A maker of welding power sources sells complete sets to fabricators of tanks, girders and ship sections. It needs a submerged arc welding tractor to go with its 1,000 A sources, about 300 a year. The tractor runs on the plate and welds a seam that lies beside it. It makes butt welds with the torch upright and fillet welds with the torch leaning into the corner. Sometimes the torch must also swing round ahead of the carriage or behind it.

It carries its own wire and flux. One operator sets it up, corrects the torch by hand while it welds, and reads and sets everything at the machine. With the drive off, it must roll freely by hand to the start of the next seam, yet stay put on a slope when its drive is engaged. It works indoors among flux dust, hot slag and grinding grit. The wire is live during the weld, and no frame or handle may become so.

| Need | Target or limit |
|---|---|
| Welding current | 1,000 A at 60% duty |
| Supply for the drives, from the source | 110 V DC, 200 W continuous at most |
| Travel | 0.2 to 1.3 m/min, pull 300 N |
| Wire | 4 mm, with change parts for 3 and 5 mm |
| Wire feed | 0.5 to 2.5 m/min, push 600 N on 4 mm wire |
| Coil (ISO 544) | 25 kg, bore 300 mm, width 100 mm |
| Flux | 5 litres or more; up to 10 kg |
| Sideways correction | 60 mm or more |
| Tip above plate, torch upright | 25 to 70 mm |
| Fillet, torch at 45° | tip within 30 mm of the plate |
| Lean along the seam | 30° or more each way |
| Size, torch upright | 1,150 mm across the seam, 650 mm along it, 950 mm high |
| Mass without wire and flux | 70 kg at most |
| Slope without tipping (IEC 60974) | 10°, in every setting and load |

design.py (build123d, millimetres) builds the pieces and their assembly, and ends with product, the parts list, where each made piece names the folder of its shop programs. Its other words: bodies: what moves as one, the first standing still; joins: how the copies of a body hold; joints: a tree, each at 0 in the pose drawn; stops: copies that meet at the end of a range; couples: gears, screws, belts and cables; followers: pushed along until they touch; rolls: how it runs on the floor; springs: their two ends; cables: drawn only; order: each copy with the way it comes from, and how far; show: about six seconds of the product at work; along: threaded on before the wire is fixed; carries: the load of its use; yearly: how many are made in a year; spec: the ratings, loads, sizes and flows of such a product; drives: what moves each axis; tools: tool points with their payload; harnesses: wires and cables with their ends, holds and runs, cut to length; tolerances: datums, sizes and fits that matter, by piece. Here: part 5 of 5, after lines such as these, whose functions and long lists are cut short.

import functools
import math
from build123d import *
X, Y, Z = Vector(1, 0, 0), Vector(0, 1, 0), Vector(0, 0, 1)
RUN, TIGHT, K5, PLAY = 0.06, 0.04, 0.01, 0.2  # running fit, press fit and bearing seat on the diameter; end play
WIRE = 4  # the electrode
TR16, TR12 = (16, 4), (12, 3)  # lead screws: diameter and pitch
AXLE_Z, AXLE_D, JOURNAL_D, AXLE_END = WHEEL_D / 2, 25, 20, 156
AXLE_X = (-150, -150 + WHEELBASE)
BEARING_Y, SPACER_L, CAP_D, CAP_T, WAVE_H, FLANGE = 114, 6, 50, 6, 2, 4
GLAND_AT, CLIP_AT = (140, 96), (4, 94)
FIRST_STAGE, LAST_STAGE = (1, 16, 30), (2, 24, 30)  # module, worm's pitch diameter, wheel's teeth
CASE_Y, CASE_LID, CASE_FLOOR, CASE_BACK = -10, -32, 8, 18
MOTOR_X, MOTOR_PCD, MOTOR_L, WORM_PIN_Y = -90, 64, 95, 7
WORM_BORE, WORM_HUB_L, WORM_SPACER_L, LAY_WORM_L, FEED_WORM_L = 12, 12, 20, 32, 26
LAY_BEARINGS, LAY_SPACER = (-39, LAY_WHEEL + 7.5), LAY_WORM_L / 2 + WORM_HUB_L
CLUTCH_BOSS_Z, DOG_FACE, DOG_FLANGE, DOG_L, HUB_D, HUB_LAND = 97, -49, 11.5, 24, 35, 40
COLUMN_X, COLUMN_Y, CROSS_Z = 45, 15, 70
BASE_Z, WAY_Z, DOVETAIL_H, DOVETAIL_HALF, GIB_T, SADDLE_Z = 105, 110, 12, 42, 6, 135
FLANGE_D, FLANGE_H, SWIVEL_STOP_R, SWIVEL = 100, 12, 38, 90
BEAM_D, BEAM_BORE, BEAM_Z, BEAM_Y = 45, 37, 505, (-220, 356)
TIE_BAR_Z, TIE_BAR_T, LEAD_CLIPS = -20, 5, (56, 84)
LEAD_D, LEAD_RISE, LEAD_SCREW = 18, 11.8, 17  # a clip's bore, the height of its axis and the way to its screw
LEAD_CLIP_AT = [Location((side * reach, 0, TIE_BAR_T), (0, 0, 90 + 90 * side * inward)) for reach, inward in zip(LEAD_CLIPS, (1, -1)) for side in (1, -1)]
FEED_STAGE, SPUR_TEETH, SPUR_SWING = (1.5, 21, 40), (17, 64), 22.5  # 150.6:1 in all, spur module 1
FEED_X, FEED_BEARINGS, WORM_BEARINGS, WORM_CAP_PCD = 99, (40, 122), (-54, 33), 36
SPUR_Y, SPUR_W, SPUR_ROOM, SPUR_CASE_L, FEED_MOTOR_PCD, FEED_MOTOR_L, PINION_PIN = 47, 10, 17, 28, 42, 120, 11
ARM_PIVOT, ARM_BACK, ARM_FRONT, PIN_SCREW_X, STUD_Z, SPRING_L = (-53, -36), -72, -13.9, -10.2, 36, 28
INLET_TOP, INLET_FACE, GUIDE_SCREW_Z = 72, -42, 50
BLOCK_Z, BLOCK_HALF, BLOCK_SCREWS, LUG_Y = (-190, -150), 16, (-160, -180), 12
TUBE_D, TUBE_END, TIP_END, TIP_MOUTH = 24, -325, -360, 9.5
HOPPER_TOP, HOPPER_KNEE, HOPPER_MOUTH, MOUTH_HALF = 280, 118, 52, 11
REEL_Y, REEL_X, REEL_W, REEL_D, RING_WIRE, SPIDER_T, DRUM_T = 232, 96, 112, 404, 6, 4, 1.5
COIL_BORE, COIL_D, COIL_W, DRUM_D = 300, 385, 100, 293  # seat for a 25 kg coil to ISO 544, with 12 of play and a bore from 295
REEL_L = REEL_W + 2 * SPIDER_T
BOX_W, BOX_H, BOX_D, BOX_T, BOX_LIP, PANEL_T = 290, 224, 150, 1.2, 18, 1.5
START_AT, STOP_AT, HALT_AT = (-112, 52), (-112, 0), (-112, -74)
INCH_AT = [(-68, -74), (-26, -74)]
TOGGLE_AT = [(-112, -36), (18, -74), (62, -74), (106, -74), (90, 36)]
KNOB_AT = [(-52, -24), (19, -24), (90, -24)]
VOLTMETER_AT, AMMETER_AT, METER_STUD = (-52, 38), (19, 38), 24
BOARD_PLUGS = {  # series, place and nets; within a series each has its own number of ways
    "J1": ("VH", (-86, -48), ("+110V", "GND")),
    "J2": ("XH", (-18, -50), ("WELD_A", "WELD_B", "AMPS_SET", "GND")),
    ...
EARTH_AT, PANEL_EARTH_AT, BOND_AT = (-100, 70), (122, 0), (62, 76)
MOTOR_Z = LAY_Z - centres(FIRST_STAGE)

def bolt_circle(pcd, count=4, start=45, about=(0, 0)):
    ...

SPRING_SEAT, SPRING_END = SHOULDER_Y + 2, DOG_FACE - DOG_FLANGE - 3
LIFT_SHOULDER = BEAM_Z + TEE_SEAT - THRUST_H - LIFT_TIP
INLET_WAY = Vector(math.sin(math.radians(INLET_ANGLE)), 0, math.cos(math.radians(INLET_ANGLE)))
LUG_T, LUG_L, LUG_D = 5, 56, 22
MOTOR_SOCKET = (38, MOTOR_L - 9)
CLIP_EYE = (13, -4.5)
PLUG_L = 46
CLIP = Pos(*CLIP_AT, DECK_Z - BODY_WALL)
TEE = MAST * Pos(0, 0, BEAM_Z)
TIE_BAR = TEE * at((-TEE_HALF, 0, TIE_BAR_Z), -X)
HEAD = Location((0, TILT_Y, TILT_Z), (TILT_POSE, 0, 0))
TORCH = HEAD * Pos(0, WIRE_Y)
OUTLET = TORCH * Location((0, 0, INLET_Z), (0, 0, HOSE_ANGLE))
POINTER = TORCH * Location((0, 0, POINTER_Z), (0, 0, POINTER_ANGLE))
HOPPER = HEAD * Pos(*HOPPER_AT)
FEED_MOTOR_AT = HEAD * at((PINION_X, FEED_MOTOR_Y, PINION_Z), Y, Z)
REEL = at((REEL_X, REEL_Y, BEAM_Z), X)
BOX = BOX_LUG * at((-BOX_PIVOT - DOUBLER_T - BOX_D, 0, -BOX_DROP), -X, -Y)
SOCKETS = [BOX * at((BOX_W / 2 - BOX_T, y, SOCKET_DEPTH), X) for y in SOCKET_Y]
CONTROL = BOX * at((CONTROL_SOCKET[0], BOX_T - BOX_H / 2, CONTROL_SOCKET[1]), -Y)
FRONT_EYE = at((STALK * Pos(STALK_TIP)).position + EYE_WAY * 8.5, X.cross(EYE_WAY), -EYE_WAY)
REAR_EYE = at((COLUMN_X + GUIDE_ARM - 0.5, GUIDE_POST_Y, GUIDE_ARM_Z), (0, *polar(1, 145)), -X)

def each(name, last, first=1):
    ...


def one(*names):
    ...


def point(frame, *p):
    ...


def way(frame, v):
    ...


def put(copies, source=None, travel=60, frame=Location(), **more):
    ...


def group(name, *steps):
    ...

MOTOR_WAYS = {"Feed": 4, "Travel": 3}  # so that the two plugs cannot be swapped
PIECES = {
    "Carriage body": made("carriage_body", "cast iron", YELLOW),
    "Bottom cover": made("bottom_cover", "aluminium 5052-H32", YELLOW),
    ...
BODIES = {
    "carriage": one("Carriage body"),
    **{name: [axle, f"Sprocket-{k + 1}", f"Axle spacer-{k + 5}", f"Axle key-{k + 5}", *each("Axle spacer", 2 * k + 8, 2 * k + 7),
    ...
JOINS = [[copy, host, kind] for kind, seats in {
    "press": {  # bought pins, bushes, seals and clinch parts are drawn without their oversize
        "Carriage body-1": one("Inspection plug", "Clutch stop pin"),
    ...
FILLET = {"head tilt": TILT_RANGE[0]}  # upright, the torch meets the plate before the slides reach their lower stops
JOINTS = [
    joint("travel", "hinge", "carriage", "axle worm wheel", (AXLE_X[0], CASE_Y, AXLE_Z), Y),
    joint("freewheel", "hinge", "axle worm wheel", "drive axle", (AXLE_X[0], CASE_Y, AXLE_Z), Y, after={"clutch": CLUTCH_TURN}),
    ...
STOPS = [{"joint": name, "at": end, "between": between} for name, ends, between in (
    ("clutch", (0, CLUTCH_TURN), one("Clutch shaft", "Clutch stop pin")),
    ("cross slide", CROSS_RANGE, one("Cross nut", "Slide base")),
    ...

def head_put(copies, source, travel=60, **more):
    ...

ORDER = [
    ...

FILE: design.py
    head_put("@pressure arm", -Y, 80), put("Arm pivot screw-1", -X),
    *(head_put(copy, -Y) for copy in one("Pressure spring", "Pressure washer", "Pressure knob", "Torch bar")), head_put(each("Torch bar screw", 2), -Y),
    put("Terminal block-1", -X), head_put(each("Torch bar screw", 4, 3), -Y), head_put("Contact tube-1", -Z, 25), head_put("Contact tip-1", -Z, 20),
    head_put("Pointer clamp-1", -Z, 140), put("Thumb screw-2", -X, 20, POINTER), head_put("Pointer-1", -Z, 30), put("Pointer screw-1", X, 20, POINTER), head_put("Outlet bush-1", -Z, 130),
    group("flux outlet", put("Flux outlet-1"), put("Flux inlet-1", INLET_WAY, 40, OUTLET)), head_put("@flux outlet", -Z, 110), put("Thumb screw-1", -X, 20, OUTLET),
    group("hopper", put("Hopper side-1"), put(each("Hopper end", 2), -X), put("Hopper side-2", -X), head_put("Flux spout-1", -Z), head_put("Hopper doubler-1", -Z), head_put("Hopper bracket-1", -Z),
          head_put("Gate stop pin-1", -Y, 15), head_put("Flux gate-1", -Y), head_put("Gate wave washer-1", Y, 7), head_put("Gate circlip-1", Y, 6), head_put("Gate lever-1", -Z, 40)),
    put("@hopper", X), put(each("Hopper screw", 3), X), head_put("Filling tray-1", Z), put("Flux hose-1", in_place="threaded"), put(each("Hose clip", 2), along="Flux hose-1"),
    put("Cable lug-1", -X), put("Lug washer-1", -X), put("Lug bolt-1", -X), put("Cable lug-2", X, 20), put("Lug washer-2", X, 20), put("Lug bolt-2", X, 25),
    put("Wire coil-1", X, 170), group("reel side", put("Reel spider-2"), put("Reel ring-2", -X)), put("@reel side", X, 80), put(each("Reel knob", 4), X),
]


def in_box(*p):
    return point(BOX, *p)


def board_plug(ref):
    return {"board": "Control board-1", "ref": ref}


def tags(copy, place, z, pitch):
    """The solder tags behind a part on the panel."""
    return {"on": copy, "by": "solder", "at": in_box(*place, z), "out": way(BOX, -Z), "row": way(BOX, X), "pitch": pitch}


def solder_cups(copy, frame, count, pcd):
    return {"on": copy, "by": "solder", "at": point(frame, 0, 0, -9), "out": way(frame, -Z), "pins": {str(k + 1): point(frame, *p, -9) for k, p in enumerate(bolt_circle(pcd, count))}}


def earth_ring(k, place, out, stud):
    return {"on": f"Earth stud-{k}", "by": "ring M4", "at": in_box(*place), "out": way(BOX, out), "row": way(BOX, stud)}


def cable_plug(name, frame, **more):
    return {"on": f"{name} socket-1", "drawn": f"{name} plug-1", "at": point(frame, 0, 0, PLUG_L), "out": way(frame, Z), **more}


def breakout(x, y, z, along):
    return {"at": in_box(x, y, z), "along": way(BOX, along)}


def plug_wires(ref, pins, size, colours, amps):
    """One wire from each used way of a board's plug."""
    ways = [(k + 1, net) for k, net in enumerate(BOARD_PLUGS[ref][2]) if net]
    return [[net, f"{ref}.{k}", pin, f"{size} {colours[j % len(colours)]}", amps] for j, ((k, net), pin) in enumerate(zip(ways, pins))]


def panel_loom(name, ref, fork, trunk, branches, size, colours, amps, pins=(1, 2)):
    """From a plug on the board to a breakout behind the panel, and on to each part."""
    return {"name": name, "after": "@panel", "ends": {ref: board_plug(ref), **{key: end for key, (end, _) in branches.items()}}, "holds": {"fork": breakout(*fork, Z)},
            "runs": [{"via": [ref, trunk, "fork"], "cover": "ties"}, *(["fork", length, key] for key, (_, length) in branches.items())],
            "wires": plug_wires(ref, [f"{key}.{k}" for key in branches for k in pins], size, colours, amps)}


def motor_cable(name, amps):
    return [{"kind": "3x0.75 rubber cable", "d": 7, "from": "plug", "to": "motor",
             "cores": [[f"{name}_A", "1", "1", "brown", amps], [f"{name}_B", "2", "2", "blue", amps], ["PE", "3", "3", "green-yellow", 0]]}]


WELD_AMPS, WELD_DUTY = 1000, 0.6


def welding_lead(k, side, lengths):
    """Trails from the power source, is clipped up beside the beam, and hangs in a loop to the torch."""
    return {"name": f"Welding lead {k}",
            "ends": {"source": {"by": "open", "body": "beam", "at": [-215 + 15 * side, 690 + 15 * side, 130], "out": [0.4, -0.9, 0.1]},
                     "lug": {"on": f"Cable lug-{k}", "by": "solder", "at": point(HEAD, side * (BLOCK_HALF + LUG_D / 2 + 0.5), LUG_Y + LUG_L, sum(BLOCK_Z) / 2), "out": way(HEAD, Y)}},
            "holds": {name: {"by": f"Lead clip liner-{clip}", "at": point(TIE_BAR * LEAD_CLIP_AT[clip - 1], 0, 0, LEAD_RISE), "along": [0, 0, up]} for name, clip, up in (("rear", 2 * k - 1, 1), ("front", 2 * k, -1))},
            "runs": [["source", lengths[0], [-110 + 15 * side, 470, 200], [5 + 12 * side, 160, 330], "rear", lengths[1], point(TEE, -52, 0, LEAD_CLIPS[k - 1]), "front",
                      lengths[2], [14 * side, -85, 330], [24 * side, -170, 240], "lug"]],
            "wires": [["ARC", "source.1", "lug.1", "150 mm2 silicone black", round(WELD_AMPS / 2 * math.sqrt(WELD_DUTY))]]}


EARTH_WIRE = "0.75 mm2 green-yellow"
CONTROL_CORES = [("+110V", "brown", 1.7), ("GND", "blue", 1.7), ("WELD_A", "grey", 0.1), ("WELD_B", "pink", 0.1), ("AMPS_SET", "yellow", 0.01), ("GND", "green", 0.01),
                 ("SHUNT+", "red", 0.01), ("SHUNT-", "black", 0.01), ("VOLTS+", "violet", 0.01), ("VOLTS-", "white", 0.01), ("PE", "green-yellow", 0)]
HARNESSES = [
    panel_loom("Buttons", "J6", (-85, -25, -85), 95, {
        "halt": (tags("Emergency stop-1", HALT_AT, -31.5, 8), 115), "stop": (tags("Stop button-1", STOP_AT, -31, 8), 95), "start": (tags("Start button-1", START_AT, -31, 8), 125),
        "down": (tags("Inch button-1", INCH_AT[0], -31, 8), 110), "up": (tags("Inch button-2", INCH_AT[1], -31, 8), 125)}, "AWG24", ("red", "white"), 0.2),
    panel_loom("Switches", "J7", (55, -30, -70), 140, {key: (tags(f"Toggle switch-{k + 2}", TOGGLE_AT[k + 1], -15, 8), length)
                                                    for k, (key, length) in enumerate((("reverse", 100), ("drive", 100), ("auto", 120), ("weld", 115)))}, "AWG24", ("orange", "grey"), 0.05),
    # Tag 3 is a potentiometer's clockwise end and takes the supply, so that each knob raises its setting clockwise
    panel_loom("Knobs", "J8", (10, -24, -75), 100, {key: (tags(f"Potentiometer-{k + 1}", KNOB_AT[k], -15, 5), length)
                                                  for k, (key, length) in enumerate((("current", 115), ("feed", 90), ("travel", 125)))}, "AWG24", ("violet", "yellow", "green"), 0.01, (3, 2, 1)),
    {"name": "Power switch", "after": "@panel", "ends": {"J3": board_plug("J3"), "switch": tags("Toggle switch-1", TOGGLE_AT[0], -15, 8)},
     "runs": [["J3", 190, in_box(-120, -60, -75), "switch"]], "wires": plug_wires("J3", ["switch.1", "switch.2"], "AWG20", ["brown"], 0.05)},
    {"name": "Supply", "after": "Board screw-1",
     "ends": {"J1": board_plug("J1"), "J2": board_plug("J2"), "J9": board_plug("J9"), "control": solder_cups("Control socket-1", CONTROL, 12, 16), "earth": earth_ring(1, (*EARTH_AT, BOX_T - BOX_D), X, Z),
              "volts": tags("Voltmeter-1", VOLTMETER_AT, -31.5, 16), "amps": tags("Ammeter-1", AMMETER_AT, -31.5, 16)},
     "holds": {"in": breakout(-55, -55, -88, Y), "top": breakout(-45, 60, -95, Y)},
     "runs": [["control", 50, "in", 120, "top", 85, "earth"], ["in", 60, "J1"], ["in", 70, "J2"], ["in", 100, "J9"], ["top", 130, "volts"], ["top", 155, "amps"]],
     "wires": [*plug_wires("J1", ["control.1", "control.2"], "AWG20", ("brown", "blue"), 1.7),
               *plug_wires("J2", [f"control.{k}" for k in range(3, 7)], "AWG24", ("grey", "pink", "yellow", "green"), 0.1),
               *([net, f"control.{k + 7}", pin, f"AWG24 {colour}", amps] for k, ((net, colour, amps), pin) in enumerate(zip(CONTROL_CORES[6:], ("amps.1", "amps.2", "volts.1", "volts.2")))),
               *plug_wires("J9", ["volts.1", "volts.2", "earth.1"], "AWG22", ("violet", "white", "green-yellow"), 0.02),
               ["PE", "control.11", "earth.1", EARTH_WIRE]]},
    {"name": "Motor sockets", "after": "Board screw-1",
     "ends": {"J4": board_plug("J4"), "J5": board_plug("J5"), "earth": earth_ring(3, (*BOND_AT, BOX_T - BOX_D), X, Z), "panel": earth_ring(2, (*PANEL_EARTH_AT, 0), -Y, -Z),
              **{name.lower(): solder_cups(f"{name} socket-1", frame, ways, 9) for (name, ways), frame in zip(MOTOR_WAYS.items(), SOCKETS)}},
     "holds": {"high": breakout(100, 40, -90, -Y), "low": breakout(100, -25, -90, -Y)},
     "runs": [["earth", 95, "high", 70, "low", 70, "J4"], ["high", 42, "feed"], ["high", 45, "J5"], ["low", 42, "travel"], ["low", 180, "panel"]],
     "wires": [*plug_wires("J4", ["travel.1", "travel.2"], "AWG20", ("brown", "blue"), 0.6), *plug_wires("J5", ["feed.1", "feed.2"], "AWG20", ("brown", "blue"), 1.1),
               *(["PE", a, b, EARTH_WIRE] for a, b in (("earth.1", "panel.1"), ("earth.1", "feed.3"), ("feed.3", "travel.3")))]},
    {"name": "Control cable",
     "ends": {"plug": cable_plug("Control", CONTROL, by="M23 12"), "source": {"by": "open", "body": "control box", "at": [-230, 520, 120], "out": [0.1, -1, 0.1]}},
     "runs": [["plug", 405, [-195, 290, 190], "source"]],
     "cables": [{"kind": "12x0.75 cable", "d": 11, "from": "source", "to": "plug", "cores": [[net, str(k + 1), str(k + 1), *rest] for k, (net, *rest) in enumerate(CONTROL_CORES)]}]},
    {"name": "Feed motor",
     "ends": {"plug": cable_plug("Feed", SOCKETS[0], by="M17 4"),
              "motor": {"on": "Feed motor-1", "by": "lead", "at": point(FEED_MOTOR_AT, 0, 0, FEED_MOTOR_L + 4), "out": way(HEAD, Y)}},
     "holds": {"beam": {"tie": "Beam-1", "at": [COLUMN_X, -85, BEAM_Z - BEAM_D / 2 - 3.6], "along": [0, -1, 0]}},
     "runs": [["plug", 300, [-20, -10, 480], [-10, -5, 430], [25, -30, 445], "beam", 440, [85, -150, 465], [140, -100, 470], [150, -45, 440], [125, -70, 405], "motor"]], "cables": motor_cable("FEED", 1.1)},
    {"name": "Travel motor", "after": "Clip screw-1",
     "ends": {"plug": cable_plug("Travel", SOCKETS[1], by="M17 3", fitted_in_place=True),
              "motor": {"on": "Travel motor-1", "by": "Mini-Fit 1x3", "at": [MOTOR_X + MOTOR_SOCKET[0], CASE_BACK + MOTOR_SOCKET[1], MOTOR_Z], "out": [1, 0, 0], "row": [0, 0, 1]}},
     "holds": {"gland": {"by": "Cable gland-1", "at": [*GLAND_AT, BASE_Z + 8], "along": [0, 0, -1]}, "clip": {"by": "Cable clip-1", "at": point(CLIP, 0, *CLIP_EYE), "along": [-1, 0, 0]}},
     "runs": [["plug", 570, [-30, 0, 410], [-25, 45, 340], [60, 95, 280], [135, 105, 220], "gland", 180, [105, 104, 66], "clip", 49, "motor"]],
     "cables": motor_cable("TRAVEL", 0.6)},
    welding_lead(1, -1, (815, 215, 640)),
    welding_lead(2, 1, (825, 305, 670)),
]

FLUX_KG = 10  # 6 litres of the heaviest, fused flux; the usual agglomerated kind weighs 7.5

product = {
    "name": "Submerged arc welding tractor",
    "yearly": 300,
    "pieces": PIECES,
    "bodies": BODIES,
    "joins": JOINS,
    "joints": JOINTS,
    "stops": STOPS,
    "couples": [
        {"follows": "rear axle", "drive": "travel", "between": ["Sprocket-2", "Sprocket-1"], "belt": "Chain-1"},
        {"follows": "lay shaft", "drive": "travel", "ratio": -LAST_STAGE[2], "between": one("Lay shaft worm", "Axle worm wheel")},
        {"follows": "travel rotor", "drive": "lay shaft", "ratio": -FIRST_STAGE[2], "between": one("Motor worm", "First worm wheel")},
        {"follows": "feed worm", "drive": "wire feed", "ratio": -FEED_STAGE[2], "between": one("Feed worm", "Feed worm wheel")},
        {"follows": "feed rotor", "drive": "feed worm", "ratio": -SPUR_TEETH[1] / SPUR_TEETH[0], "between": one("Motor pinion", "Spur gear")},
        {"follows": "cross slide", "drive": "cross handwheel", "ratio": TR16[1] / 360, "between": one("Cross nut", "Cross screw")},
        {"follows": "beam lift", "drive": "lift handwheel", "ratio": TR16[1] / 360, "between": one("Lift nut", "Lift screw")},
        {"follows": "fine height", "drive": "height handwheel", "ratio": TR12[1] / 360, "between": one("Height nut", "Height screw")},
    ],
    "followers": [
        {"joint": "dog", "between": one("Clutch dog", "Clutch shaft"), "toward": -1},
        {"joint": "straightener", "between": one("Straightener slider", "Straightener screw"), "toward": 1},
    ],
    "springs": [
        {"copy": "Clutch spring-1", "from": ["drive axle", [AXLE_X[0], SPRING_SEAT, AXLE_Z]], "to": ["dog", [AXLE_X[0], SPRING_END, AXLE_Z]]},
        {"copy": "Pressure spring-1", "from": ["head", point(HEAD, 0, ARM_BACK - SPRING_L, STUD_Z)], "to": ["pressure arm", point(HEAD, 0, ARM_BACK, STUD_Z)]},
    ],
    # With a full coil it stands on a slope of 17 degrees as drawn; with the reel empty and the hopper full on 8, and on 10 when slid 15 mm in.
    # Its worst settings leave 7.5 degrees with the head upright, and 5.5 with the column swivelled and the head both tilted and rolled to its stops.
    "rolls": {"along": [1, 0, 0], "wheels": [["travel", "Tyre-1"], ["travel", "Tyre-2"], ["rear axle", "Tyre-3"], ["rear axle", "Tyre-4"]], "driven_by": "travel"},
    "drives": [
        # 0.16 N m x 900 x 0.2 (two worm stages) gives 29 N m; 3.33 rpm is 1.3 m/min
        {"joint": "travel", "by": one("Travel motor", "Travel motor rotor"), "rated": 19, "peak": 29, "speed": 20},
        # 0.32 N m x 150.6 x 0.45 gives 21 N m; 19.9 rpm is 2.5 m/min of wire
        # The spring gives 490 N and the arm doubles it; the serrated vee (friction 0.5) then pushes 690 N
        {"joint": "wire feed", "by": one("Feed motor", "Feed motor rotor"), "rated": 12, "peak": 21, "speed": 119},
    ],
    "tools": [{"on": "Contact tip-1", "at": point(TORCH, 0, 0, TIP_END), "payload_kg": 0},
              {"on": "Reel hub-1", "at": point(REEL, 0, 0, REEL_L / 2), "payload_kg": 25}, {"on": "Hopper end-1", "at": point(HOPPER, 0, 0, HOPPER_MOUTH), "payload_kg": FLUX_KG}],
    # Rails. 110 V DC, 1.7 A (3.5 A peak): from the power source by the control cable and fuse F1 (T3.15 A); relay K1 passes it to the motors
    #   only after Start, or while an inch button is held. 12 V, 0.25 A: converter U1 behind the power switch, for relays and gate driver. 5 V, 50 mA: U2.
    #   Arc, 20 to 50 V, 1000 A at 60% duty: two 150 mm2 silicone leads to the torch, 387 A r.m.s. each.
    # Travel motor, 0.6 A (1.2 A peak): chopper Q1, relay K4, plug J4, cable "Travel motor". Its worms hold it; no brake, no encoder.
    # Feed motor, 1.1 A (2.3 A peak): chopper Q2, relay K5, plug J5, cable "Feed motor". Controller U3 holds both speeds by their back EMF.
    # Meters: the power source's shunt and sense leads, by the control cable and harness "Supply". The sense leads and the frame also reach plug J9:
    #   the arc voltage steers the feed, and a frame that becomes live against the work drops K2 and K3.
    # Emergency stop: plug J6, harness "Buttons"; it drops K1 (both motors), K2 (run latch) and K3 (the power source's start contact). Only Start sets K2 again.
    "harnesses": HARNESSES,
    "cables": [{"d": WIRE, "finish": "copper", "through": [  # the electrode, from the coil to the arc
        ["beam", [REAR_EYE.position.X, REEL_Y + COIL_D / 2 + WIRE, BEAM_Z + 10], [0, 0, 1]],
        ["beam", list(REAR_EYE.position), way(REAR_EYE, Z)],
        ["beam", [95, 30, 805], [-0.2, -1, -0.25]],
        ["height slide", list(FRONT_EYE.position), way(FRONT_EYE, Z)],
        *(["head", point(TORCH, 0, 0, z), way(HEAD, -Z)] for z in (INLET_TOP + 15, 0, BLOCK_Z[1], TIP_END - 28)),
    ]}],
    "order": ORDER,
    "show": [
        {"move": {"height handwheel": 4800, "column swivel": 20, "head tilt": -20, "head roll": 15, "flux gate": 90}, "seconds": 1.2},
        {"move": {"column swivel": 0, "head roll": 0, **FILLET, "cross handwheel": 4500, "lift handwheel": -9000, "height handwheel": 0}, "seconds": 1.4},
        {"move": {"lift handwheel": 0, "head tilt": -10}, "seconds": 1},
        {"move": {"head tilt": 0, "flux gate": 0}, "seconds": 0.4},
        {"move": {"travel": 80, "wire feed": 440, "pressure roll": -440, "reel": 46}, "seconds": 4, "steady": True},
    ],
    "carries": [{"on": each("Hopper side", 2), "newtons": 10 * FLUX_KG}],
    "spec": {"grams": 55000,
             "volts": 110, "watts": 200,  # direct current from the power source, not mains
             "loads": [{"joint": "wire feed", "newton_metres": 12}, {"joint": "travel", "newton_metres": 19}]},
    "tolerances": {name: {"features": [{"at": [-d / 2, 0, z], "size": fit} for d, fit, z in seats]} for name, seats in {
        "Column flange": [(24, "H7", FLANGE_H)], "Lift nut": [(24 + TIGHT, "js6", -9)], "Height nut": [(18 + TIGHT, "js6", -8)],
        "Axle cap": [(42, "H7", -4)], "Clutch hub": [(HUB_D + TIGHT, "js6", 0)], "Lift screw": [(12 + K5, "js6", LIFT_SHOULDER + 2)],
        **{axle: [(JOURNAL_D + K5, "js6", side * (BEARING_Y + 6)) for side in (-1, 1)] for axle in ("Axle", "Drive axle")},
        "Lay shaft": [(d + K5, "js6", z + 5) for d, z in zip((15, WORM_BORE), LAY_BEARINGS)],
        "Feed shaft": [(17 + K5, "js6", x + 6) for x in FEED_BEARINGS], "Feed worm shaft": [(WORM_BORE + K5, "js6", y + 4) for y in WORM_BEARINGS]}.items()},
}
